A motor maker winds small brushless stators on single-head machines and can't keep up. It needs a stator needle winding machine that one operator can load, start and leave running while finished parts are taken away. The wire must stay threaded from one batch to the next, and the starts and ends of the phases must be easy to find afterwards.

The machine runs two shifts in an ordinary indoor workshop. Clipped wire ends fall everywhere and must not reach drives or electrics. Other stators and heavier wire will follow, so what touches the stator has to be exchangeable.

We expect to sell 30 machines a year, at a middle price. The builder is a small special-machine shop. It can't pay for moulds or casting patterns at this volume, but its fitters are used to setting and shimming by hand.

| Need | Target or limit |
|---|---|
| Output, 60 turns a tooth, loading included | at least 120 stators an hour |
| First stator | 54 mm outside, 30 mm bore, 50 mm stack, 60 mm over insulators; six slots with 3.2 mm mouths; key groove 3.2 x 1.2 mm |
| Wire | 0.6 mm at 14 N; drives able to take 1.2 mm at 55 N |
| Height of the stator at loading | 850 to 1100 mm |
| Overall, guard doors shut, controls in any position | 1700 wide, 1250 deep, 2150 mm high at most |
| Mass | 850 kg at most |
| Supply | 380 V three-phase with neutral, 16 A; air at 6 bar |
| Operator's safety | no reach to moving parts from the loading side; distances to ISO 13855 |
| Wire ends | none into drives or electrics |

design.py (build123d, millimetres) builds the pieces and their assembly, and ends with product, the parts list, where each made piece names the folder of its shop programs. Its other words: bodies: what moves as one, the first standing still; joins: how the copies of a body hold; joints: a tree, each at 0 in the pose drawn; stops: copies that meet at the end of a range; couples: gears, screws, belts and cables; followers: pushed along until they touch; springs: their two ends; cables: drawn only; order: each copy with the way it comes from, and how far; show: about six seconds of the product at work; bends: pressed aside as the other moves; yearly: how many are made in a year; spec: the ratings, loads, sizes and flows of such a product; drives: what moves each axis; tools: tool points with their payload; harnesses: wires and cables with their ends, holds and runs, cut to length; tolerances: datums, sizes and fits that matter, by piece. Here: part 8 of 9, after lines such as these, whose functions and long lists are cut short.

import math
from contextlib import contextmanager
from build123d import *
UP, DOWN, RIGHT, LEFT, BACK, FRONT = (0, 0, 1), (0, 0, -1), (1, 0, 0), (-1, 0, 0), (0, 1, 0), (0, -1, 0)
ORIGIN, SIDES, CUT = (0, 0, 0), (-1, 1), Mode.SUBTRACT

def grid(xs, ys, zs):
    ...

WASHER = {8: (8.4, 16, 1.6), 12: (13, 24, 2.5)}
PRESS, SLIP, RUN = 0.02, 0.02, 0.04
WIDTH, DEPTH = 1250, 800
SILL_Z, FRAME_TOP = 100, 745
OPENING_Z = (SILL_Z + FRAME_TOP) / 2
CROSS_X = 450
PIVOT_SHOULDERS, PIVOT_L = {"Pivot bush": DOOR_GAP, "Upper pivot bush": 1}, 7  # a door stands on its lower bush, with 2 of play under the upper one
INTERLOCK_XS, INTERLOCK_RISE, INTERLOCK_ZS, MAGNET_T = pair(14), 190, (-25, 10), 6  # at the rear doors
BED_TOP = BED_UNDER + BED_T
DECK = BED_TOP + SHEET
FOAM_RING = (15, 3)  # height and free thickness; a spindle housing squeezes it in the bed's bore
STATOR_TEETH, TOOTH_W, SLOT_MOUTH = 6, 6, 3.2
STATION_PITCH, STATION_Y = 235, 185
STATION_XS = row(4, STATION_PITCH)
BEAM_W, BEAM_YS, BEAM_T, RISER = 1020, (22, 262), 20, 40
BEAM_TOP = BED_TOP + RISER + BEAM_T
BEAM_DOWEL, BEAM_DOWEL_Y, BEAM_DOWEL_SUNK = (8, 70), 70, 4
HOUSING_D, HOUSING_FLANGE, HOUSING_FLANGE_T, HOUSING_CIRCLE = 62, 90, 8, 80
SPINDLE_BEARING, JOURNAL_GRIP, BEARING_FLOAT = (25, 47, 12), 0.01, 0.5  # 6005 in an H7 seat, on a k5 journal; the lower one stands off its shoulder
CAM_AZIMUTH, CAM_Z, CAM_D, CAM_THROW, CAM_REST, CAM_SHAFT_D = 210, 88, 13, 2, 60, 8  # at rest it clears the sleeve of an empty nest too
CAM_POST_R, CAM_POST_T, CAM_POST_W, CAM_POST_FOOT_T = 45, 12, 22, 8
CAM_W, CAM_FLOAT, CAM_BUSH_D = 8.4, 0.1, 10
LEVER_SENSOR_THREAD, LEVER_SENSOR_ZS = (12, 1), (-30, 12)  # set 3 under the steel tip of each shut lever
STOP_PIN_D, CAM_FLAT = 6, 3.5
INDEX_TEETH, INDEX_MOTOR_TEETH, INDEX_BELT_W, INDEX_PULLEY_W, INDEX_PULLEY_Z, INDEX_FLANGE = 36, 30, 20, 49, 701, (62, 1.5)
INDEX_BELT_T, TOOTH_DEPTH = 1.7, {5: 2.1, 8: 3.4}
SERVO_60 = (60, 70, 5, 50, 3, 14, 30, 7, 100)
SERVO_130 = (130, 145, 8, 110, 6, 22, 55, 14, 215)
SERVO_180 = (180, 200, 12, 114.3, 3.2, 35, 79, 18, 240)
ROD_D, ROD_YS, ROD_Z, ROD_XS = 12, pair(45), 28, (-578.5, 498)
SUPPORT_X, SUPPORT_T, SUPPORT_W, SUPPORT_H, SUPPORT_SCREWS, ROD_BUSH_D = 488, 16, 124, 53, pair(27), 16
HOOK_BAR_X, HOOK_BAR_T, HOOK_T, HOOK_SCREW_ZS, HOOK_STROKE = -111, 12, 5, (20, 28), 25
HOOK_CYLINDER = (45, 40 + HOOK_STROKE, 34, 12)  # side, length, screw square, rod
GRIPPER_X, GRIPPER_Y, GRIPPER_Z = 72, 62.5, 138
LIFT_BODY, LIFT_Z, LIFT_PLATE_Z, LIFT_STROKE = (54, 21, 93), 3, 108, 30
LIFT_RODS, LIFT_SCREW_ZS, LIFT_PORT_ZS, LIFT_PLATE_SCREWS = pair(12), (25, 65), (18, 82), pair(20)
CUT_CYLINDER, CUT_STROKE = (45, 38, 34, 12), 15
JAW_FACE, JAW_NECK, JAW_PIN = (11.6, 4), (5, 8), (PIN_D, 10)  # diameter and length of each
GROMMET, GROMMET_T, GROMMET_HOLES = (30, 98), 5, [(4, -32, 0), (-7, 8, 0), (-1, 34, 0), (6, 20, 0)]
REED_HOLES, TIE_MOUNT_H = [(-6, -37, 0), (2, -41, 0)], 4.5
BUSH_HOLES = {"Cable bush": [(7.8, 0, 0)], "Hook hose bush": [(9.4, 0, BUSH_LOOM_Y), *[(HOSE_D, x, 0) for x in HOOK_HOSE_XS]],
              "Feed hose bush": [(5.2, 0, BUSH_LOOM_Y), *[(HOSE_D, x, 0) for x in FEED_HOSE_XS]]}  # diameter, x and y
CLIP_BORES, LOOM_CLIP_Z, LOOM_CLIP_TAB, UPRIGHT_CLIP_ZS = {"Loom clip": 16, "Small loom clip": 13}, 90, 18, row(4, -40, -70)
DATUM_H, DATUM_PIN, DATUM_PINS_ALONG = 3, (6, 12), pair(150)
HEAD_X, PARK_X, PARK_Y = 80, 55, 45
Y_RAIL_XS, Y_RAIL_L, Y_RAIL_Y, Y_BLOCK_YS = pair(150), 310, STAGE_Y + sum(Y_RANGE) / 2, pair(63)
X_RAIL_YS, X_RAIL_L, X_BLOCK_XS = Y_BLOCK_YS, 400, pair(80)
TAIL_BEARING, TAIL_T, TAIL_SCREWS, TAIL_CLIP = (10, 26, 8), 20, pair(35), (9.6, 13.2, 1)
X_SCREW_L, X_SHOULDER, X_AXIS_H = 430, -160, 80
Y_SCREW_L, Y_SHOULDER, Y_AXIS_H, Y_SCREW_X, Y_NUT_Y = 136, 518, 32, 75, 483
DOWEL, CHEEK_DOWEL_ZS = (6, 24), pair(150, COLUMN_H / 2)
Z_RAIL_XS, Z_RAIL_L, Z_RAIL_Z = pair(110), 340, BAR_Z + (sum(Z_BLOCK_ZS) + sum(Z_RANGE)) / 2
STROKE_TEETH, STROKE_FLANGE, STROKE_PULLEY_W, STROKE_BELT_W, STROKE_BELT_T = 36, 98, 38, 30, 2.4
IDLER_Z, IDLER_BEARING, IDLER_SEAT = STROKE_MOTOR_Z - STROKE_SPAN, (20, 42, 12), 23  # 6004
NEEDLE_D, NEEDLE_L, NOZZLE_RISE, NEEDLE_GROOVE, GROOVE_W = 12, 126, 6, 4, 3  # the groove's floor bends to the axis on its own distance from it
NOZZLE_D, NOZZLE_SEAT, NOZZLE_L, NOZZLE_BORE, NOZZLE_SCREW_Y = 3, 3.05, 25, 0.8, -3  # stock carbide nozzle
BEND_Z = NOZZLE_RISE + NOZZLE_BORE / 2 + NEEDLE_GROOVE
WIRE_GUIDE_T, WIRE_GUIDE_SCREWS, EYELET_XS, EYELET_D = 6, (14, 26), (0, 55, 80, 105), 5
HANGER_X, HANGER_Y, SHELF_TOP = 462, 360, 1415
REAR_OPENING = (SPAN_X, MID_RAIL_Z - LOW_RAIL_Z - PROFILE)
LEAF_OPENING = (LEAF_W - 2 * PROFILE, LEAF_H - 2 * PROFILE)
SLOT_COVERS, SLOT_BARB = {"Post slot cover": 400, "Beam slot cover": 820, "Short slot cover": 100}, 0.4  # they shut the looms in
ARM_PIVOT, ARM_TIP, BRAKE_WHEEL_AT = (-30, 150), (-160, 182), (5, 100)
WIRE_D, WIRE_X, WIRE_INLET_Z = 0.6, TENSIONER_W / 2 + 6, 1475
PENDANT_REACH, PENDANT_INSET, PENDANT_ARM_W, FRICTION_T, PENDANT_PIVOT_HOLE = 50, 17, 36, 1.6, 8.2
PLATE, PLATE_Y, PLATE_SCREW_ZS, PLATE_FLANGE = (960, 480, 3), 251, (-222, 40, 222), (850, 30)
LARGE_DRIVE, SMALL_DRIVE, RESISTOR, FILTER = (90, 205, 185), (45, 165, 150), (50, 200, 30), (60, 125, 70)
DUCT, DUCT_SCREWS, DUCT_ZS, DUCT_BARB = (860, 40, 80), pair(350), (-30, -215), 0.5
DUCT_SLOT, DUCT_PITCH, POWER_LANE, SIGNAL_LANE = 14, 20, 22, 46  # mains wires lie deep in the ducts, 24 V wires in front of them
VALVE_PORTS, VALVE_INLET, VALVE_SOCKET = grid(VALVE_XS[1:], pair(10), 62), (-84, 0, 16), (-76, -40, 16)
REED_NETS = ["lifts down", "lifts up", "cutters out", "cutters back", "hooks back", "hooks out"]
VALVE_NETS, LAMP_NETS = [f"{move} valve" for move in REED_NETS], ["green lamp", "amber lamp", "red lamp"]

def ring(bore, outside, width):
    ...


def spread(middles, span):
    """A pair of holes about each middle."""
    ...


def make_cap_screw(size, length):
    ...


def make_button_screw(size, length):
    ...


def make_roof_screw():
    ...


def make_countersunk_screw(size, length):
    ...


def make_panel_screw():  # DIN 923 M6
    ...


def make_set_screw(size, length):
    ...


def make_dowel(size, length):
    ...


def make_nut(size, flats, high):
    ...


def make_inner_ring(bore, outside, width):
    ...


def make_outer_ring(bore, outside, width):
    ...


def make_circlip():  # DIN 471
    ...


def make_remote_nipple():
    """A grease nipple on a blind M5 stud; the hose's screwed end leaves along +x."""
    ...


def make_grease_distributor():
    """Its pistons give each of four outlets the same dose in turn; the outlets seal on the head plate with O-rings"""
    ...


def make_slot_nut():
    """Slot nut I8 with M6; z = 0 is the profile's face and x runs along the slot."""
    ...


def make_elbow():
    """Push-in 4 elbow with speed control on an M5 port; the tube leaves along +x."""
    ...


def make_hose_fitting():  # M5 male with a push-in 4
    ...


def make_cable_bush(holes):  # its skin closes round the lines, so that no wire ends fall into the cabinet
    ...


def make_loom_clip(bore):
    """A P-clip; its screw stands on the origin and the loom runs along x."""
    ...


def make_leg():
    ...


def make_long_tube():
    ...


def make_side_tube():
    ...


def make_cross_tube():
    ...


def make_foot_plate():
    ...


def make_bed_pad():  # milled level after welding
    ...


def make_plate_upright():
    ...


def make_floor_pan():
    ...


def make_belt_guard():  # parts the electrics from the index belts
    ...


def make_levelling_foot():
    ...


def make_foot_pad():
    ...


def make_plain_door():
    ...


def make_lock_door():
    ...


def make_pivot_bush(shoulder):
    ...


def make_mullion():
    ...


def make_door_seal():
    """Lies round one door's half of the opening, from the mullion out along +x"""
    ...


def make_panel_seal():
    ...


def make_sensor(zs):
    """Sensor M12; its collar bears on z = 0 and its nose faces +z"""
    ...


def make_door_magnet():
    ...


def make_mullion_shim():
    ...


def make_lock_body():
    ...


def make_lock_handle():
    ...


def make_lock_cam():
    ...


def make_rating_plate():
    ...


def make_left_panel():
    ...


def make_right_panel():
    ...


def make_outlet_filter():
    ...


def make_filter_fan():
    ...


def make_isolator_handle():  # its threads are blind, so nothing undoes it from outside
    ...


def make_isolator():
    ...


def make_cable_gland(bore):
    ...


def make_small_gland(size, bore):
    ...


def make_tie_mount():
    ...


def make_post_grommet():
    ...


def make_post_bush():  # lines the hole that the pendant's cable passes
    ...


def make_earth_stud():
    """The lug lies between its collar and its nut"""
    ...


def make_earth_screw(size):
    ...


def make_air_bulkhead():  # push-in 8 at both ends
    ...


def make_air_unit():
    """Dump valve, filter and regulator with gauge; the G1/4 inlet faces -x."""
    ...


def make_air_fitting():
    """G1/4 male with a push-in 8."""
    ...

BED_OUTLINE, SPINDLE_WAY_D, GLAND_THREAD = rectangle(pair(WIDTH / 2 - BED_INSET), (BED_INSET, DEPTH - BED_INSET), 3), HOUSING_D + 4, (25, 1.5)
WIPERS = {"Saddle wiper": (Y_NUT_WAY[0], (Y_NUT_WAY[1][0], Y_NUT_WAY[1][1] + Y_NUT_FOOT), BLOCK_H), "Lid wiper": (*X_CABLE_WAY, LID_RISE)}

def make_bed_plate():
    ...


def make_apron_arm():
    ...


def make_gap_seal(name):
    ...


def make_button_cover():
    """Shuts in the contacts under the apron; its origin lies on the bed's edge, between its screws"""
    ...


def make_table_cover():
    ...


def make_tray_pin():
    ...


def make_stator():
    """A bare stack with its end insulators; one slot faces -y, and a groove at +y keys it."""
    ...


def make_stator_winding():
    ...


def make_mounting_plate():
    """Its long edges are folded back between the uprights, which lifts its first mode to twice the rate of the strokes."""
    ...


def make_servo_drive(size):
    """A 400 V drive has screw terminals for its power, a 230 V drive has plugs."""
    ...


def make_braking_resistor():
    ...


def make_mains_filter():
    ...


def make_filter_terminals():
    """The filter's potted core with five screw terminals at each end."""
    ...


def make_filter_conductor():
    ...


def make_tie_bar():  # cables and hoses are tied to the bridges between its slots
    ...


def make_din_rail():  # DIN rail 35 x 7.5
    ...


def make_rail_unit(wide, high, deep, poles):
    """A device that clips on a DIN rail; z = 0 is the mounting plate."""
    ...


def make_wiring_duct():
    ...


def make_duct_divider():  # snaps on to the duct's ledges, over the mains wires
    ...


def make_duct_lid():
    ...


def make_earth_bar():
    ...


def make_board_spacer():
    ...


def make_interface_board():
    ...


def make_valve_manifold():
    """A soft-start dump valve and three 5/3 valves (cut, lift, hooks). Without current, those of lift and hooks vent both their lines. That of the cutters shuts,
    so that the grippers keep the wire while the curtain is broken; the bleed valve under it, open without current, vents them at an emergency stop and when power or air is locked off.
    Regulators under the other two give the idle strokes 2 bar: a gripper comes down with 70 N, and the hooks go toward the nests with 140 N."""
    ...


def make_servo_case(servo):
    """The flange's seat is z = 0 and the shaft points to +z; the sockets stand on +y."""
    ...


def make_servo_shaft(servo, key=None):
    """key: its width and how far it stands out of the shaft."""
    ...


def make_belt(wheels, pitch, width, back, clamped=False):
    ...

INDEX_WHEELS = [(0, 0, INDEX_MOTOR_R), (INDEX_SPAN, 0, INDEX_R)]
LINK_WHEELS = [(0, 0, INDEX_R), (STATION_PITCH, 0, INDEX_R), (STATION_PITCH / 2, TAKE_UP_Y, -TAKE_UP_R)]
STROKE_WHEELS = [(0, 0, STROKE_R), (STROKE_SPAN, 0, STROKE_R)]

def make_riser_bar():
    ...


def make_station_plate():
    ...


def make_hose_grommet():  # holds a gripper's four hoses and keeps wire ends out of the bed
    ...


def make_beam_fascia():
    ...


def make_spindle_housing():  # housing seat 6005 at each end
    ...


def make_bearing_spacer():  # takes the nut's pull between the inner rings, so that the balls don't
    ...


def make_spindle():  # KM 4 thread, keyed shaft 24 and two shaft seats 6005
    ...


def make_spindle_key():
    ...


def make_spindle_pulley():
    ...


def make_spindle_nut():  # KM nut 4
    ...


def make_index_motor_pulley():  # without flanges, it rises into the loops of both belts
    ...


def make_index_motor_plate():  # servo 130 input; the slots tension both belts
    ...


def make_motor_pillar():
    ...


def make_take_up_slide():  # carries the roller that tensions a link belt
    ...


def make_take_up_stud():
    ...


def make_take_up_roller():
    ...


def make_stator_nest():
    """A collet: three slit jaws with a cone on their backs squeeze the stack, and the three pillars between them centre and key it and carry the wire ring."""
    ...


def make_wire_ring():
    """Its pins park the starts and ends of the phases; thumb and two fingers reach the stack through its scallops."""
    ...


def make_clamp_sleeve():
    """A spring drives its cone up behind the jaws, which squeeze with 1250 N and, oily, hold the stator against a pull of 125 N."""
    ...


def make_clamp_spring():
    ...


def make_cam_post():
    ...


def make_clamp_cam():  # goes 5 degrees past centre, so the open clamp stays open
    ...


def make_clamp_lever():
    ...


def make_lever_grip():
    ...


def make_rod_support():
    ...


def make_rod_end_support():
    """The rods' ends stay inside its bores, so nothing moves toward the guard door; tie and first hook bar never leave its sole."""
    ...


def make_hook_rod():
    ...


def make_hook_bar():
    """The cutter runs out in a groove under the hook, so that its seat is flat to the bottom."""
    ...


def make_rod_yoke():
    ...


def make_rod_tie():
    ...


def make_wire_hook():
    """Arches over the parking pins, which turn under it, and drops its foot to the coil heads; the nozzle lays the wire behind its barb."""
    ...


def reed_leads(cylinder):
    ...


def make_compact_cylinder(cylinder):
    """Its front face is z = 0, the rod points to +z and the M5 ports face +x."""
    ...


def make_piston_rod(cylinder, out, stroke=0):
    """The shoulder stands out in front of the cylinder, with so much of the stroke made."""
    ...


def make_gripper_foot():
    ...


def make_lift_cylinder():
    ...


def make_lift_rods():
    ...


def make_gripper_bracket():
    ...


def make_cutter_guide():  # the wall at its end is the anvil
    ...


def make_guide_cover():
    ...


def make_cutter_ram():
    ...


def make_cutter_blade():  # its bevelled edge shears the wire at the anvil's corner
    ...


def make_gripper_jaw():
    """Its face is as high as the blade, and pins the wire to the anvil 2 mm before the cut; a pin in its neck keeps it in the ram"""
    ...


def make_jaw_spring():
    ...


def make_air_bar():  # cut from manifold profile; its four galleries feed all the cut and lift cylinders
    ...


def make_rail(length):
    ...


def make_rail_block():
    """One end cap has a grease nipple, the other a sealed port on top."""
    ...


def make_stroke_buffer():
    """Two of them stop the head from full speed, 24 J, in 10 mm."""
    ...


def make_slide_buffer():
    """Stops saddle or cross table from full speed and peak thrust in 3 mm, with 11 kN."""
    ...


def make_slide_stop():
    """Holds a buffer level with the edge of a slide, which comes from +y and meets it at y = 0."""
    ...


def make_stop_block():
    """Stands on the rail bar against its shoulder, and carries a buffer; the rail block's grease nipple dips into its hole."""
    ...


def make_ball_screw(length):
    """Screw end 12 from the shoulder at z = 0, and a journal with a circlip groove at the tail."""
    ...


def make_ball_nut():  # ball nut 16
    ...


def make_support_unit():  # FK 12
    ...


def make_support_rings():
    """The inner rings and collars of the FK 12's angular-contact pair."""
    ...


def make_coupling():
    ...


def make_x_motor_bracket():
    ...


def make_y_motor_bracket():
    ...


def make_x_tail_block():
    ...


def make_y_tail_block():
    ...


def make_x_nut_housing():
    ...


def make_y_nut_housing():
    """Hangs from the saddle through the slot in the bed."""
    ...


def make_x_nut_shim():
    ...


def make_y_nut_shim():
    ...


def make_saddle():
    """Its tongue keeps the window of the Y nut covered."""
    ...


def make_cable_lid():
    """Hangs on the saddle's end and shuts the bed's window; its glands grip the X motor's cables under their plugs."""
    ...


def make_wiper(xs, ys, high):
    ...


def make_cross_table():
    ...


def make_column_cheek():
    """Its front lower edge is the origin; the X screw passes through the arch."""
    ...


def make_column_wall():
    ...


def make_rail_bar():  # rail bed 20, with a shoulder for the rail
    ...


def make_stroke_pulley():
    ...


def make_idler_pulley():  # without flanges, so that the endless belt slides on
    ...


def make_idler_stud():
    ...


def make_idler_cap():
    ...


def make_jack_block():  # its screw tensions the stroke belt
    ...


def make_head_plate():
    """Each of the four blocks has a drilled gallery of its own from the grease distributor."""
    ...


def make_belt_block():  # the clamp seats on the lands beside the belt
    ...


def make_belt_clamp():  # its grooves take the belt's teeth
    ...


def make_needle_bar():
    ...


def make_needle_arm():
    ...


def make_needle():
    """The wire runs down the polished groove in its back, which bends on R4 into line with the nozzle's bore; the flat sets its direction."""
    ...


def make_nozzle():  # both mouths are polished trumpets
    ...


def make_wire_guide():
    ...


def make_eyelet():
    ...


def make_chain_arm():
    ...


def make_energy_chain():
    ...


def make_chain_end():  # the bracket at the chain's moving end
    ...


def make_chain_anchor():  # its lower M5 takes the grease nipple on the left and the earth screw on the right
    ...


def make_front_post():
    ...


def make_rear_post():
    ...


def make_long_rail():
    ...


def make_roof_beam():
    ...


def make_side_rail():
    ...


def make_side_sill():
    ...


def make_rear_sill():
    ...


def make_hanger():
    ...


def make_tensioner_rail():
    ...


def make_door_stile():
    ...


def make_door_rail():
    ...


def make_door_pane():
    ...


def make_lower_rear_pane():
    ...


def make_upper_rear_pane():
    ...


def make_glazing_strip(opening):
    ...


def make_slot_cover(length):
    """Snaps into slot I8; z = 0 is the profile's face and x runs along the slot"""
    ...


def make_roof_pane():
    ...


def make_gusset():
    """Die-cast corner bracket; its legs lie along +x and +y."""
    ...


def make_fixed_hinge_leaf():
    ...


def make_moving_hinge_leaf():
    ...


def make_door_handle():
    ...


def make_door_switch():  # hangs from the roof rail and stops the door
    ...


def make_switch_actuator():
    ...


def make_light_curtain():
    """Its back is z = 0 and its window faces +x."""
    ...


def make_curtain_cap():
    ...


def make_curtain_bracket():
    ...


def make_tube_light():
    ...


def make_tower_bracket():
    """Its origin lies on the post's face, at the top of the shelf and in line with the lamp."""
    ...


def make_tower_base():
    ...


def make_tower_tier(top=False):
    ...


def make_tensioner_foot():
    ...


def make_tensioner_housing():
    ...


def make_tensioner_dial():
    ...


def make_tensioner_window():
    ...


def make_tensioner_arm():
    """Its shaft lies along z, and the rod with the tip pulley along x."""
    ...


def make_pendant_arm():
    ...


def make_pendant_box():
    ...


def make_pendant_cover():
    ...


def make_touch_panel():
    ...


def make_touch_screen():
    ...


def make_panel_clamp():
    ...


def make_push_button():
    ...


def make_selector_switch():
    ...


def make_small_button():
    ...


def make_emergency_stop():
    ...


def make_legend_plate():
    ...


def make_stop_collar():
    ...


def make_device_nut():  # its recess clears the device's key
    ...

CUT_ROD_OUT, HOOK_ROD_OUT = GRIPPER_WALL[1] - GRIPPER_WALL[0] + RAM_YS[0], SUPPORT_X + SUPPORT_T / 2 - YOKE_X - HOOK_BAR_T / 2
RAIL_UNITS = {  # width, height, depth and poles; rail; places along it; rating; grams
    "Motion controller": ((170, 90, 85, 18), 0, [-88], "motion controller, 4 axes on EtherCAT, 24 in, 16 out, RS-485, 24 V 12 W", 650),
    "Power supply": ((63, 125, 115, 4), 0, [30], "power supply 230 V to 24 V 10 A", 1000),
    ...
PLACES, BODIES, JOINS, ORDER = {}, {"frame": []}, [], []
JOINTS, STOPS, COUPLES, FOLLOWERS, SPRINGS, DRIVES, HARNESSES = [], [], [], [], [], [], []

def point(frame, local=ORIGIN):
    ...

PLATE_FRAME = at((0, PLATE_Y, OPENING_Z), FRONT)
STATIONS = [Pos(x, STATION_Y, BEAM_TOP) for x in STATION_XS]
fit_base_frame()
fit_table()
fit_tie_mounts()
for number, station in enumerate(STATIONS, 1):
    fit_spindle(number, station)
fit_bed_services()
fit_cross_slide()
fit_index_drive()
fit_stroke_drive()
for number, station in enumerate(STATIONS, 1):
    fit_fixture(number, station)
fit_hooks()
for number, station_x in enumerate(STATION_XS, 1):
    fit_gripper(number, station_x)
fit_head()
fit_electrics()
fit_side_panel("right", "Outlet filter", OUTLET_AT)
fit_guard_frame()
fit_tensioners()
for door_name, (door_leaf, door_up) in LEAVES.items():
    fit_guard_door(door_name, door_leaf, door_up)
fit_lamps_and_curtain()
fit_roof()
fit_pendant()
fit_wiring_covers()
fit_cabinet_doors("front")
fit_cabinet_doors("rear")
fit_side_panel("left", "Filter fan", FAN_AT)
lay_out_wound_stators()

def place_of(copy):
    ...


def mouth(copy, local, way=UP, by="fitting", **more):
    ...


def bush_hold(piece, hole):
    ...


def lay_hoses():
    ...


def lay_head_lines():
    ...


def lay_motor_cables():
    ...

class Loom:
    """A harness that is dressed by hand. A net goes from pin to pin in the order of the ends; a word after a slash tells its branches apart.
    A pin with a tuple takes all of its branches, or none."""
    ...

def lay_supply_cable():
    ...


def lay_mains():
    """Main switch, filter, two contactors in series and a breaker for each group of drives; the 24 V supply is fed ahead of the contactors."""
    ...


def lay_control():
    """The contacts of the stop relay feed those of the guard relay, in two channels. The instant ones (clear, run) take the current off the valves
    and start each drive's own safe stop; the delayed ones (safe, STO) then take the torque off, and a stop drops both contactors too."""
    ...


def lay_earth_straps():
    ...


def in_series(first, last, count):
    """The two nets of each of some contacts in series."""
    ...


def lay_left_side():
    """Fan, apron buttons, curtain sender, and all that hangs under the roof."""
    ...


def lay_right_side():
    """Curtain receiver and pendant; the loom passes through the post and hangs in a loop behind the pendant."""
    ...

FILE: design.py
def lay_valves_and_reeds():
    """The reed switches of like cylinders lie in series, as do the levers' sensors; both are fitted once the loom is laid."""
    reeds = {"by": "lead", "fitted_in_place": True}
    loom, (x, y, _), edge, trunk_z = Loom("Valves and reed switches"), bush_hold("Feed hose bush", 0)["at"], BEAM_YS[1] + 7, BEAM_TOP - BEAM_T / 2
    plugs = [loom.plug(name) for name in ("valves", "pressure", "reeds")]
    (_, lane_y, duct_z), beside, low = point(PLATE_FRAME, (0, DUCT_ZS[0] - 8, SIGNAL_LANE)), PLATE[0] / 2 + 25, OPENING_Z - 85
    loom.in_duct(0, SIGNAL_LANE, plugs, 1, [(DUCT[0] / 2 + 20, lane_y, duct_z), (beside, lane_y, low), loom.hold("behind", (beside, PLATE_Y, low), BACK)], -8)
    valves = loom.end("manifold", mouth("Valve manifold-1", VALVE_SOCKET, FRONT, "M12 12"), ["valve 24V", *VALVE_NETS, "dump valve", "bleed valve", "0V/valves"], 0.25)
    valve_x, valve_y, _ = loom.starts[valves]
    loom.run("behind", (beside, valve_y + 25, low), (valve_x + 40, valve_y + 25, low), (valve_x, valve_y, low), valves)
    gland = place_of("Sensor gland-1")
    loom.run("behind", (beside, PLATE_Y - 25, low), point(gland, (0, -90, -45)), point(gland, (0, 0, -45)), loom.hold("gland", point(gland, (0, 0, 10)), RIGHT, by="Sensor gland-1"))
    loom.run("gland", point(gland, (0, 0, 45)), loom.lead("switch", "Air unit-1", (-48, 31, 45), LEFT, ["sense 24V/pressure", "pressure"], 0.25, "ferrule"))
    loom.run("behind", (beside, PLATE_Y + 18, low), (beside, PLATE_Y + 18, OPENING_Z + 70), (CROSS_X, PLATE_Y + 18, OPENING_Z + 130), loom.tie("upright", 4))
    loom.run("upright", (CROSS_X, PLATE_Y + 18, OPENING_Z + 190), (x, y, FRAME_TOP - 30), loom.hold("bush", (x, y, DECK + 15), UP))
    chains = zip(*[in_series("sense 24V/reeds", net, len(STATIONS))[::way] for net, way in zip([*REED_NETS[:4], "clamps shut"], 3 * SIDES)])
    hooks = loom.terminals("hooks", "Hook cylinder-1", reed_leads(HOOK_CYLINDER), DOWN, ["sense 24V/reeds", "hooks back", "sense 24V/second reeds", "hooks out"], 0.14, **reeds)
    hook_x, hook_y, hook_z = loom.starts[hooks]
    loom.run("bush", (x, y, trunk_z), (hook_x + 20, edge, trunk_z + 10), (hook_x + 20, hook_y, hook_z), hooks)
    trunk = ["bush", (x, y, trunk_z), (BEAM_W / 2, edge, trunk_z)]
    cables, fork = [*[(loom.forks["pressure"], end, 0.25) for end in (valves, "switch")], (loom.forks["reeds"], "bush"), ("bush", hooks)], "bush"
    for n, contacts in zip(range(len(STATIONS), 0, -1), chains):
        grommet, aside, floor = f"Hose grommet-{n}", STATION_XS[n - 1] - 50, BED_TOP + 20
        loom.run(*trunk, loom.tie(f"station {n}", 5))
        trunk = [f"station {n}"]
        if n > 1:
            loom.run(*trunk, loom.hold(f"fork {n}", (aside + 12, edge, trunk_z), RIGHT))
            cables.append((fork, f"fork {n}"))
            trunk = [fork := f"fork {n}"]
        branch = loom.hold(f"branch {n}", (aside, STATION_Y - 45, floor), FRONT)
        loom.run(*trunk, (aside - 4, edge, trunk_z), (aside, edge, floor), branch)
        loom.run(branch, (aside, GRIPPER_Y - 20, floor), loom.hold(f"gripper {n}", (aside + 35, GRIPPER_Y - 20, floor), RIGHT))
        lift = loom.terminals(f"lift {n}", f"Lift cylinder-{n}", grid(spread(LIFT_RODS, 1.2), -LIFT_BODY[1] / 2, 17), FRONT, contacts[0] + contacts[1], 0.14, **reeds)
        cut = loom.terminals(f"cut {n}", f"Cut cylinder-{n}", reed_leads(CUT_CYLINDER), DOWN, contacts[2] + contacts[3], 0.14, **reeds)
        lever = loom.lead(f"lever {n}", f"Lever sensor-{n}", (0, 0, LEVER_SENSOR_ZS[0]), DOWN, [*contacts[4], "0V/reeds"], 0.14, **reeds)
        loom.run(branch, (aside + 3, STATION_Y - 60, floor - 4), (*tuple(loom.starts[lever])[:2], floor - 10), lever)
        for name, hole in zip((cut, lift), REED_HOLES):
            hole = point(place_of(grommet), Vector(hole) + (0, 0, GROMMET_T / 2))
            loom.run(f"gripper {n}", (*hole[:2], floor), loom.hold(f"{name} hole", hole, UP, by=grommet))
        loom.loop(f"{lift} hole", 65, lift)
        loom.loop(f"{cut} hole", 225, cut)
        cables += [(fork, branch), (branch, lever), (branch, f"gripper {n}"), (f"gripper {n}", cut, 0.14, "robot cable"), (f"gripper {n}", lift)]
        trunk += [(aside - 10, edge, trunk_z), (aside - STATION_PITCH / 2, edge, trunk_z - 6)]
    for ends in cables:
        loom.cable(*ends)


def winding_wire(n, foot, top):
    """From the rear wall through felts, round brake wheel and tip pulley, down the needle and out of the nozzle."""
    side, inlet, (wheel_y, wheel_z), nozzle = foot * Pos(WIRE_X, 0, 0), WIRE_INLET_Z - SHELF_TOP, BRAKE_WHEEL_AT, NOZZLE_RISE - NEEDLE_L
    wheel, pulley = 23.5, 8
    fixed = [(DEPTH - HANGER_Y, inlet, FRONT), (45, inlet - 4, FRONT), (wheel_y, wheel_z - wheel, FRONT), (wheel_y - wheel, wheel_z, UP), (wheel_y, wheel_z + wheel, BACK),
             (wheel_y + wheel, wheel_z, DOWN), (wheel_y - 1, wheel_z - wheel, FRONT)]
    in_needle = [(NEEDLE_GROOVE + 1, WIRE_GUIDE_T + 2, DOWN), (NEEDLE_GROOVE + NOZZLE_BORE / 2, BEND_Z - NEEDLE_L, DOWN), (0, nozzle, FRONT), (-NOZZLE_L - 6, nozzle, FRONT)]
    return {"d": WIRE_D, "finish": "copper", "through": [
        *[["frame", point(side, (0, y, z)), way] for y, z, way in fixed],
        *[[f"tension arm {n}", point(side, (0, ARM_TIP[0] + y, ARM_TIP[1] + z)), way] for y, z, way in ((0, pulley, FRONT), (-pulley, 0, DOWN))],
        *[["head", point(top, (0, y, z)), way] for y, z, way in in_needle]]}


lay_hoses()
lay_head_lines()
lay_motor_cables()
lay_supply_cable()
lay_mains()
lay_control()
lay_left_side()
lay_right_side()
lay_valves_and_reeds()
lay_earth_straps()


def copies(piece, shape):
    return [spot * shape for spot in PLACES[piece]]


if __name__ == "__main__":
    assembly = Compound(children=[
        *copies("Leg", make_leg()),  # Leg
        *copies("Long tube", make_long_tube()),  # Long tube
        *copies("Side tube", make_side_tube()),  # Side tube
        *copies("Cross tube", make_cross_tube()),  # Cross tube
        *copies("Plate upright", make_plate_upright()),  # Plate upright
        *copies("Foot plate", make_foot_plate()),  # Foot plate
        *copies("Bed pad", make_bed_pad()),  # Bed pad
        *copies("Floor pan", make_floor_pan()),  # Floor pan
        *copies("Levelling foot", make_levelling_foot()),  # Levelling foot
        *copies("Foot pad", make_foot_pad()),  # Foot pad
        *copies("Foot nut", make_nut(16, 24, 14.8)),  # Foot nut
        *copies("Bed plate", make_bed_plate()),  # Bed plate
        *copies("Foam ring", ring(HOUSING_D, SPINDLE_WAY_D, FOAM_RING[0])),  # Foam ring
        *copies("Apron arm", make_apron_arm()),  # Apron arm
        *copies("Table cover", make_table_cover()),  # Table cover
        *copies("Tray pin", make_tray_pin()),  # Tray pin
        *copies("Stop collar", make_stop_collar()),  # Stop collar
        *copies("Emergency stop", make_emergency_stop()),  # Emergency stop
        *copies("Panel nut M22", make_device_nut()),  # Panel nut M22
        *copies("Green button", make_push_button()),  # Green button
        *copies("Riser bar", make_riser_bar()),  # Riser bar
        *copies("Station plate", make_station_plate()),  # Station plate
        *copies("Hose grommet", make_hose_grommet()),  # Hose grommet
        *copies("Beam fascia", make_beam_fascia()),  # Beam fascia
        *copies("Spindle housing", make_spindle_housing()),  # Spindle housing
        *copies("Spindle bearing inner ring", make_inner_ring(*SPINDLE_BEARING)),  # Spindle bearing inner ring
        *copies("Spindle bearing outer ring", make_outer_ring(*SPINDLE_BEARING)),  # Spindle bearing outer ring
        *copies("Bearing spacer", make_bearing_spacer()),  # Bearing spacer
        *copies("Spindle", make_spindle()),  # Spindle
        *copies("Spindle key", make_spindle_key()),  # Spindle key
        *copies("Spindle pulley", make_spindle_pulley()),  # Spindle pulley
        *copies("Spindle nut", make_spindle_nut()),  # Spindle nut
        *copies("Air bar", make_air_bar()),  # Air bar
        *copies("Hose fitting", make_hose_fitting()),  # Hose fitting
        *copies("Cable bush", make_cable_bush(BUSH_HOLES["Cable bush"])),  # Cable bush
        *copies("Hook hose bush", make_cable_bush(BUSH_HOLES["Hook hose bush"])),  # Hook hose bush
        *copies("Feed hose bush", make_cable_bush(BUSH_HOLES["Feed hose bush"])),  # Feed hose bush
        *copies("Cable gland", make_cable_gland(16)),  # Cable gland
        *copies("Mains gland", make_cable_gland(11)),  # Mains gland
        *copies("Tie mount", make_tie_mount()),  # Tie mount
        *copies("Y tail block", make_y_tail_block()),  # Y tail block
        *copies("Tail bearing inner ring", make_inner_ring(*TAIL_BEARING)),  # Tail bearing inner ring
        *copies("Tail bearing outer ring", make_outer_ring(*TAIL_BEARING)),  # Tail bearing outer ring
        *copies("Circlip", make_circlip()),  # Circlip
        *copies("Y rail", make_rail(Y_RAIL_L)),  # Y rail
        *copies("Rail block", make_rail_block()),  # Rail block
        *copies("Slide stop", make_slide_stop()),  # Slide stop
        *copies("Slide buffer", make_slide_buffer()),  # Slide buffer
        *copies("Stroke buffer", make_stroke_buffer()),  # Stroke buffer
        *copies("Stop block", make_stop_block()),  # Stop block
        *copies("Saddle", make_saddle()),  # Saddle
        *copies("Saddle wiper", make_wiper(*WIPERS["Saddle wiper"])),  # Saddle wiper
        *copies("Lid wiper", make_wiper(*WIPERS["Lid wiper"])),  # Lid wiper
        *copies("Cable lid", make_cable_lid()),  # Cable lid
        *copies("Motor gland", make_small_gland(16, 7)),  # Motor gland
        *copies("Encoder gland", make_small_gland(12, 4.5)),  # Encoder gland
        *copies("Y nut housing", make_y_nut_housing()),  # Y nut housing
        *copies("X tail block", make_x_tail_block()),  # X tail block
        *copies("X rail", make_rail(X_RAIL_L)),  # X rail
        *copies("Cross table", make_cross_table()),  # Cross table
        *copies("X nut housing", make_x_nut_housing()),  # X nut housing
        *copies("X nut shim", make_x_nut_shim()),  # X nut shim
        *copies("Y nut shim", make_y_nut_shim()),  # Y nut shim
        *copies("Column cheek", make_column_cheek()),  # Column cheek
        *copies("Column wall", make_column_wall()),  # Column wall
        *copies("Rail bar", make_rail_bar()),  # Rail bar
        *copies("Y screw", make_ball_screw(Y_SCREW_L)),  # Y screw
        *copies("Y nut", make_ball_nut()),  # Y nut
        *copies("Support unit", make_support_unit()),  # Support unit
        *copies("Support inner ring", make_support_rings()),  # Support inner ring
        *copies("Screw locknut", make_nut(12, 19, 8)),  # Screw locknut
        *copies("Y motor bracket", make_y_motor_bracket()),  # Y motor bracket
        *copies("Coupling", make_coupling()),  # Coupling
        *copies("Laying motor case", make_servo_case(SERVO_60)),  # Laying motor case
        *copies("Laying motor shaft", make_servo_shaft(SERVO_60)),  # Laying motor shaft
        *copies("X screw", make_ball_screw(X_SCREW_L)),  # X screw
        *copies("X nut", make_ball_nut()),  # X nut
        *copies("X motor bracket", make_x_motor_bracket()),  # X motor bracket
        *copies("Index motor plate", make_index_motor_plate()),  # Index motor plate
        *copies("Motor pillar", make_motor_pillar()),  # Motor pillar
        *copies("Index motor case", make_servo_case(SERVO_130)),  # Index motor case
        *copies("Index motor shaft", make_servo_shaft(SERVO_130, (6, 2.5))),  # Index motor shaft
        *copies("Index motor pulley", make_index_motor_pulley()),  # Index motor pulley
        *copies("Index belt", make_belt(INDEX_WHEELS, 5, INDEX_BELT_W, INDEX_BELT_T)),  # Index belt
        *copies("Link belt", make_belt(LINK_WHEELS, 5, INDEX_BELT_W, INDEX_BELT_T)),  # Link belt
        *copies("Take-up slide", make_take_up_slide()),  # Take-up slide
        *copies("Take-up stud", make_take_up_stud()),  # Take-up stud
        *copies("Take-up roller", make_take_up_roller()),  # Take-up roller
        *copies("Z rail", make_rail(Z_RAIL_L)),  # Z rail
        *copies("Jack block", make_jack_block()),  # Jack block
        *copies("Jack nut", make_nut(6, 10, 5.2)),  # Jack nut
        *copies("Idler stud", make_idler_stud()),  # Idler stud
        *copies("Idler pulley", make_idler_pulley()),  # Idler pulley
        *copies("Idler bearing inner ring", make_inner_ring(*IDLER_BEARING)),  # Idler bearing inner ring
        *copies("Idler bearing outer ring", make_outer_ring(*IDLER_BEARING)),  # Idler bearing outer ring
        *copies("Idler cap", make_idler_cap()),  # Idler cap
        *copies("Stroke motor case", make_servo_case(SERVO_180)),  # Stroke motor case
        *copies("Stroke motor shaft", make_servo_shaft(SERVO_180, (10, 3))),  # Stroke motor shaft
        *copies("Stroke pulley", make_stroke_pulley()),  # Stroke pulley
        *copies("Loom clip", make_loom_clip(CLIP_BORES["Loom clip"])),  # Loom clip
        *copies("Stroke belt", make_belt(STROKE_WHEELS, 8, STROKE_BELT_W, STROKE_BELT_T, True)),  # Stroke belt
        *copies("Clamp spring", make_clamp_spring()),  # Clamp spring
        *copies("Stator nest", make_stator_nest()),  # Stator nest
        *copies("Key pin", make_dowel(3, 4)),  # Key pin
        *copies("Lever sensor", make_sensor(LEVER_SENSOR_ZS)),  # Lever sensor
        *copies("Clamp sleeve", make_clamp_sleeve()),  # Clamp sleeve
        *copies("Wire ring", make_wire_ring()),  # Wire ring
        *copies("Parking pin", make_dowel(3, 20)),  # Parking pin
        *copies("Cam post", make_cam_post()),  # Cam post
        *copies("Cam bush", ring(CAM_SHAFT_D, CAM_BUSH_D + 2 * PRESS, CAM_POST_T)),  # Cam bush
        *copies("Lever stop pin", make_dowel(STOP_PIN_D, 12)),  # Lever stop pin
        *copies("Clamp cam", make_clamp_cam()),  # Clamp cam
        *copies("Clamp lever", make_clamp_lever()),  # Clamp lever
        *copies("Lever grip", make_lever_grip()),  # Lever grip
        *copies("Stator", make_stator()),  # Stator
        *copies("Rod support", make_rod_support()),  # Rod support
        *copies("Rod end support", make_rod_end_support()),  # Rod end support
        *copies("Rod bush", ring(ROD_D + RUN, ROD_BUSH_D + 2 * PRESS, SUPPORT_T)),  # Rod bush
        *copies("Hook bar", make_hook_bar()),  # Hook bar
        *copies("Wire hook", make_wire_hook()),  # Wire hook
        *copies("Rod yoke", make_rod_yoke()),  # Rod yoke
        *copies("Hook rod", make_hook_rod()),  # Hook rod
        *copies("Rod tie", make_rod_tie()),  # Rod tie
        *copies("Hook cylinder", make_compact_cylinder(HOOK_CYLINDER)),  # Hook cylinder
        *copies("Hook piston rod", make_piston_rod(HOOK_CYLINDER, HOOK_ROD_OUT, HOOK_STROKE)),  # Hook piston rod
        *copies("Air elbow", make_elbow()),  # Air elbow
        *copies("Gripper foot", make_gripper_foot()),  # Gripper foot
        *copies("Lift cylinder", make_lift_cylinder()),  # Lift cylinder
        *copies("Lift piston rod", make_lift_rods()),  # Lift piston rod
        *copies("Gripper bracket", make_gripper_bracket()),  # Gripper bracket
        *copies("Cut cylinder", make_compact_cylinder(CUT_CYLINDER)),  # Cut cylinder
        *copies("Cut piston rod", make_piston_rod(CUT_CYLINDER, CUT_ROD_OUT)),  # Cut piston rod
        *copies("Cutter ram", make_cutter_ram()),  # Cutter ram
        *copies("Gripper jaw", make_gripper_jaw()),  # Gripper jaw
        *copies("Jaw spring", make_jaw_spring()),  # Jaw spring
        *copies("Cutter blade", make_cutter_blade()),  # Cutter blade
        *copies("Cutter guide", make_cutter_guide()),  # Cutter guide
        *copies("Guide cover", make_guide_cover()),  # Guide cover
        *copies("Belt block", make_belt_block()),  # Belt block
        *copies("Belt clamp", make_belt_clamp()),  # Belt clamp
        *copies("Head plate", make_head_plate()),  # Head plate
        *copies("Needle bar", make_needle_bar()),  # Needle bar
        *copies("Needle arm", make_needle_arm()),  # Needle arm
        *copies("Needle", make_needle()),  # Needle
        *copies("Nozzle", make_nozzle()),  # Nozzle
        *copies("Wire guide", make_wire_guide()),  # Wire guide
        *copies("Eyelet", make_eyelet()),  # Eyelet
        *copies("Chain anchor", make_chain_anchor()),  # Chain anchor
        *copies("Energy chain", make_energy_chain()),  # Energy chain
        *copies("Chain arm", make_chain_arm()),  # Chain arm
        *copies("Chain end", make_chain_end()),  # Chain end
        *copies("Grease distributor", make_grease_distributor()),  # Grease distributor
        *copies("Grease nipple", make_remote_nipple()),  # Grease nipple
        *copies("Earth screw M5", make_earth_screw(5)),  # Earth screw M5
        *copies("Earth screw M4", make_earth_screw(4)),  # Earth screw M4
        *copies("Earth stud", make_earth_stud()),  # Earth stud
        *copies("Small gland", make_small_gland(16, 7)),  # Small gland
        *copies("Sensor gland", make_small_gland(12, 4)),  # Sensor gland
        *copies("Gland nut M12", make_nut(12, 17, 5)),  # Gland nut M12
        *copies("Gland nut M16", make_nut(16, 22, 5)),  # Gland nut M16
        *copies("Tie bar", make_tie_bar()),  # Tie bar
        *copies("Button cover", make_button_cover()),  # Button cover
        *copies("Post grommet", make_post_grommet()),  # Post grommet
        *copies("Post bush", make_post_bush()),  # Post bush
        *copies("Duct divider", make_duct_divider()),  # Duct divider
        *copies("Duct lid", make_duct_lid()),  # Duct lid
        *copies("Belt guard", make_belt_guard()),  # Belt guard
        *copies("Small loom clip", make_loom_clip(CLIP_BORES["Small loom clip"])),  # Small loom clip
        *copies("Mounting plate", make_mounting_plate()),  # Mounting plate
        *copies("Servo drive 3 kW", make_servo_drive(LARGE_DRIVE)),  # Servo drive 3 kW
        *copies("Servo drive 400 W", make_servo_drive(SMALL_DRIVE)),  # Servo drive 400 W
        *copies("Braking resistor", make_braking_resistor()),  # Braking resistor
        *copies("Mains filter", make_mains_filter()),  # Mains filter
        *copies("Filter terminals", make_filter_terminals()),  # Filter terminals
        *copies("Filter conductor", make_filter_conductor()),  # Filter conductor
        *copies("DIN rail", make_din_rail()),  # DIN rail
        *copies("Motion controller", make_rail_unit(*RAIL_UNITS["Motion controller"][0])),  # Motion controller
        *copies("Power supply", make_rail_unit(*RAIL_UNITS["Power supply"][0])),  # Power supply
        *copies("Safety relay", make_rail_unit(*RAIL_UNITS["Safety relay"][0])),  # Safety relay
        *copies("Drive breaker", make_rail_unit(*RAIL_UNITS["Drive breaker"][0])),  # Drive breaker
        *copies("Control breaker", make_rail_unit(*RAIL_UNITS["Control breaker"][0])),  # Control breaker
        *copies("Contactor", make_rail_unit(*RAIL_UNITS["Contactor"][0])),  # Contactor
        *copies("Terminal strip", make_rail_unit(*RAIL_UNITS["Terminal strip"][0])),  # Terminal strip
        *copies("Wiring duct", make_wiring_duct()),  # Wiring duct
        *copies("Earth bar", make_earth_bar()),  # Earth bar
        *copies("Board spacer", make_board_spacer()),  # Board spacer
        *copies("Interface board", make_interface_board()),  # Interface board
        *copies("Valve manifold", make_valve_manifold()),  # Valve manifold
        *copies("Mullion", make_mullion()),  # Mullion
        *copies("Mullion shim", make_mullion_shim()),  # Mullion shim
        *copies("Plain door", make_plain_door()),  # Plain door
        *copies("Pivot bush", make_pivot_bush(PIVOT_SHOULDERS["Pivot bush"])),  # Pivot bush
        *copies("Upper pivot bush", make_pivot_bush(PIVOT_SHOULDERS["Upper pivot bush"])),  # Upper pivot bush

        *copies("Rating plate", make_rating_plate()),  # Rating plate
        *copies("Lock door", make_lock_door()),  # Lock door
        *copies("Lock body", make_lock_body()),  # Lock body
        *copies("Lock handle", make_lock_handle()),  # Lock handle
        *copies("Lock cam", make_lock_cam()),  # Lock cam
        *copies("Left panel", make_left_panel()),  # Left panel
        *copies("Filter fan", make_filter_fan()),  # Filter fan
        *copies("Right panel", make_right_panel()),  # Right panel
        *copies("Outlet filter", make_outlet_filter()),  # Outlet filter
        *copies("Isolator handle", make_isolator_handle()),  # Isolator handle
        *copies("Isolator", make_isolator()),  # Isolator
        *copies("Nut M4", make_nut(4, 7, 3.2)),  # Nut M4
        *copies("Panel nut M25", make_nut(25, 30, 5)),  # Panel nut M25
        *copies("Air bulkhead", make_air_bulkhead()),  # Air bulkhead
        *copies("Panel nut M16", ring(16, 21, 5)),  # Panel nut M16
        *copies("Panel nut M12", make_nut(12, 17, 5)),  # Panel nut M12
        *copies("Cabinet switch", make_sensor(INTERLOCK_ZS)),  # Cabinet switch
        *copies("Door magnet", make_door_magnet()),  # Door magnet
        *copies("Door seal", make_door_seal()),  # Door seal
        *copies("Panel seal", make_panel_seal()),  # Panel seal
        *copies("Panel screw", make_panel_screw()),  # Panel screw
        *copies("Outer gap seal", make_gap_seal("Outer gap seal")),  # Outer gap seal
        *copies("Middle gap seal", make_gap_seal("Middle gap seal")),  # Middle gap seal
        *copies("Side gap seal", make_gap_seal("Side gap seal")),  # Side gap seal
        *copies("Air unit", make_air_unit()),  # Air unit
        *copies("Air fitting", make_air_fitting()),  # Air fitting
        *copies("Side sill", make_side_sill()),  # Side sill
        *copies("Rear sill", make_rear_sill()),  # Rear sill
        *copies("Front post", make_front_post()),  # Front post
        *copies("Rear post", make_rear_post()),  # Rear post
        *copies("Slot nut", make_slot_nut()),  # Slot nut
        *copies("Lower rear pane", make_lower_rear_pane()),  # Lower rear pane
        *copies("Rear gasket", make_glazing_strip(REAR_OPENING)),  # Rear gasket
        *copies("Long rail", make_long_rail()),  # Long rail
        *copies("Upper rear pane", make_upper_rear_pane()),  # Upper rear pane
        *copies("Tensioner rail", make_tensioner_rail()),  # Tensioner rail
        *copies("Hanger", make_hanger()),  # Hanger
        *copies("Roof beam", make_roof_beam()),  # Roof beam
        *copies("Side rail", make_side_rail()),  # Side rail
        *copies("Gusset", make_gusset()),  # Gusset
        *copies("Tensioner foot", make_tensioner_foot()),  # Tensioner foot
        *copies("Tensioner housing", make_tensioner_housing()),  # Tensioner housing
        *copies("Tensioner window", make_tensioner_window()),  # Tensioner window
        *copies("Tensioner dial", make_tensioner_dial()),  # Tensioner dial
        *copies("Tensioner arm", make_tensioner_arm()),  # Tensioner arm
        *copies("Door switch", make_door_switch()),  # Door switch
        *copies("Door stile", make_door_stile()),  # Door stile
        *copies("Door rail", make_door_rail()),  # Door rail
        *copies("Door pane", make_door_pane()),  # Door pane
        *copies("Door gasket", make_glazing_strip(LEAF_OPENING)),  # Door gasket
        *copies("Post slot cover", make_slot_cover(SLOT_COVERS["Post slot cover"])),  # Post slot cover
        *copies("Beam slot cover", make_slot_cover(SLOT_COVERS["Beam slot cover"])),  # Beam slot cover
        *copies("Short slot cover", make_slot_cover(SLOT_COVERS["Short slot cover"])),  # Short slot cover
        *copies("Fixed hinge leaf", make_fixed_hinge_leaf()),  # Fixed hinge leaf
        *copies("Moving hinge leaf", make_moving_hinge_leaf()),  # Moving hinge leaf
        *copies("Door handle", make_door_handle()),  # Door handle
        *copies("Switch actuator", make_switch_actuator()),  # Switch actuator
        *copies("Tube light", make_tube_light()),  # Tube light
        *copies("Tower bracket", make_tower_bracket()),  # Tower bracket
        *copies("Tower lamp green", make_tower_tier()),  # Tower lamp green
        *copies("Tower lamp amber", make_tower_tier()),  # Tower lamp amber
        *copies("Tower lamp red", make_tower_tier(top=True)),  # Tower lamp red
        *copies("Tower lamp base", make_tower_base()),  # Tower lamp base
        *copies("Curtain sender", make_light_curtain()),  # Curtain sender
        *copies("Curtain sender cap", make_curtain_cap()),  # Curtain sender cap
        *copies("Curtain bracket", make_curtain_bracket()),  # Curtain bracket
        *copies("Curtain receiver", make_light_curtain()),  # Curtain receiver
        *copies("Curtain receiver cap", make_curtain_cap()),  # Curtain receiver cap
        *copies("Roof pane", make_roof_pane()),  # Roof pane
        *copies("Roof screw", make_roof_screw()),  # Roof screw
        *copies("Pendant arm", make_pendant_arm()),  # Pendant arm
        *copies("Pendant box", make_pendant_box()),  # Pendant box
        *copies("Weld nut", make_nut(8, 14, 6.5)),  # Weld nut
        *copies("Touch panel", make_touch_panel()),  # Touch panel
        *copies("Touch screen", make_touch_screen()),  # Touch screen
        *copies("Panel clamp", make_panel_clamp()),  # Panel clamp
        *copies("Legend plate", make_legend_plate()),  # Legend plate
        *copies("Selector switch", make_selector_switch()),  # Selector switch
        *copies("Jog button", make_small_button()),  # Jog button
        *copies("Red button", make_push_button()),  # Red button
        *copies("Yellow button", make_push_button()),  # Yellow button
        *copies("Pendant cover", make_pendant_cover()),  # Pendant cover
        *copies("Friction washer", ring(8.4, 16, FRICTION_T)),  # Friction washer
        *copies("Stator winding", make_stator_winding()),  # Stator winding
        *copies("Dowel 3x10", make_dowel(*JAW_PIN)),  # Dowel 3x10
        *copies("Dowel 6x12", make_dowel(*DATUM_PIN)),  # Dowel 6x12
        *copies("Dowel 6x24", make_dowel(*DOWEL)),  # Dowel 6x24
        *copies("Dowel 8x70", make_dowel(*BEAM_DOWEL)),  # Dowel 8x70
        *copies("Washer M8", ring(*WASHER[8])),  # Washer M8
        *copies("Washer M12", ring(*WASHER[12])),  # Washer M12
        *copies("Button screw M3x6", make_button_screw(3, 6)),  # Button screw M3x6
        *copies("Button screw M4x6", make_button_screw(4, 6)),  # Button screw M4x6
        *copies("Button screw M4x8", make_button_screw(4, 8)),  # Button screw M4x8
        *copies("Button screw M6x10", make_button_screw(6, 10)),  # Button screw M6x10
        *copies("Button screw M6x12", make_button_screw(6, 12)),  # Button screw M6x12
        *copies("Button screw M6x16", make_button_screw(6, 16)),  # Button screw M6x16
        *copies("Button screw M8x16", make_button_screw(8, 16)),  # Button screw M8x16
        *copies("Button screw M8x20", make_button_screw(8, 20)),  # Button screw M8x20
        *copies("Cap screw M3x12", make_cap_screw(3, 12)),  # Cap screw M3x12
        *copies("Cap screw M3x30", make_cap_screw(3, 30)),  # Cap screw M3x30
        *copies("Cap screw M4x10", make_cap_screw(4, 10)),  # Cap screw M4x10
        *copies("Cap screw M4x12", make_cap_screw(4, 12)),  # Cap screw M4x12
        *copies("Cap screw M4x25", make_cap_screw(4, 25)),  # Cap screw M4x25
        *copies("Cap screw M4x45", make_cap_screw(4, 45)),  # Cap screw M4x45
        *copies("Cap screw M4x75", make_cap_screw(4, 75)),  # Cap screw M4x75
        *copies("Cap screw M5x16", make_cap_screw(5, 16)),  # Cap screw M5x16
        *copies("Cap screw M5x20", make_cap_screw(5, 20)),  # Cap screw M5x20
        *copies("Cap screw M6x16", make_cap_screw(6, 16)),  # Cap screw M6x16
        *copies("Cap screw M6x20", make_cap_screw(6, 20)),  # Cap screw M6x20
        *copies("Cap screw M6x25", make_cap_screw(6, 25)),  # Cap screw M6x25
        *copies("Cap screw M6x30", make_cap_screw(6, 30)),  # Cap screw M6x30
        *copies("Cap screw M6x40", make_cap_screw(6, 40)),  # Cap screw M6x40
        *copies("Cap screw M8x25", make_cap_screw(8, 25)),  # Cap screw M8x25
        *copies("Cap screw M8x90", make_cap_screw(8, 90)),  # Cap screw M8x90
        *copies("Cap screw M10x30", make_cap_screw(10, 30)),  # Cap screw M10x30
        *copies("Cap screw M10x65", make_cap_screw(10, 65)),  # Cap screw M10x65
        *copies("Cap screw M12x35", make_cap_screw(12, 35)),  # Cap screw M12x35
        *copies("Countersunk screw M3x8", make_countersunk_screw(3, 8)),  # Countersunk screw M3x8
        *copies("Set screw M3x4", make_set_screw(3, 4)),  # Set screw M3x4
        *copies("Set screw M4x10", make_set_screw(4, 10)),  # Set screw M4x10
        *copies("Set screw M5x8", make_set_screw(5, 8)),  # Set screw M5x8
        *copies("Set screw M5x12", make_set_screw(5, 12)),  # Set screw M5x12
    ])

TOOTH = 360 / STATOR_TEETH
# The axes are rated for wire of 1.2. Nests, nozzles, hooks, springs and tensioners are change tooling, drawn for wire of 0.6 at 14 N.
WIRE_PULL, AIR_PRESSURE = 55, 6  # newtons in a wire of 1.2, and bar
STROKE_TOP, STROKE_BOTTOM, LAYING_Y = 11, -57, 5 - PARK_Y
OVER_HOOK, PAST_GRIPPER = {"x axis": -83, "y axis": 12}, {"x axis": 34, "y axis": -32}
RATED = {each["joint"]: each["rated"] for each in DRIVES}
ONE_TURN = [{"z axis": STROKE_BOTTOM}, {"index 2": TOOTH}, {"z axis": STROKE_TOP}, {"index 2": 0}]


def each_station(name, value):
    return {f"{name} {n}": value for n in (1, 2, 3, 4)}


product = {
    "name": "Four-station stator needle winding machine",
    "yearly": 30,
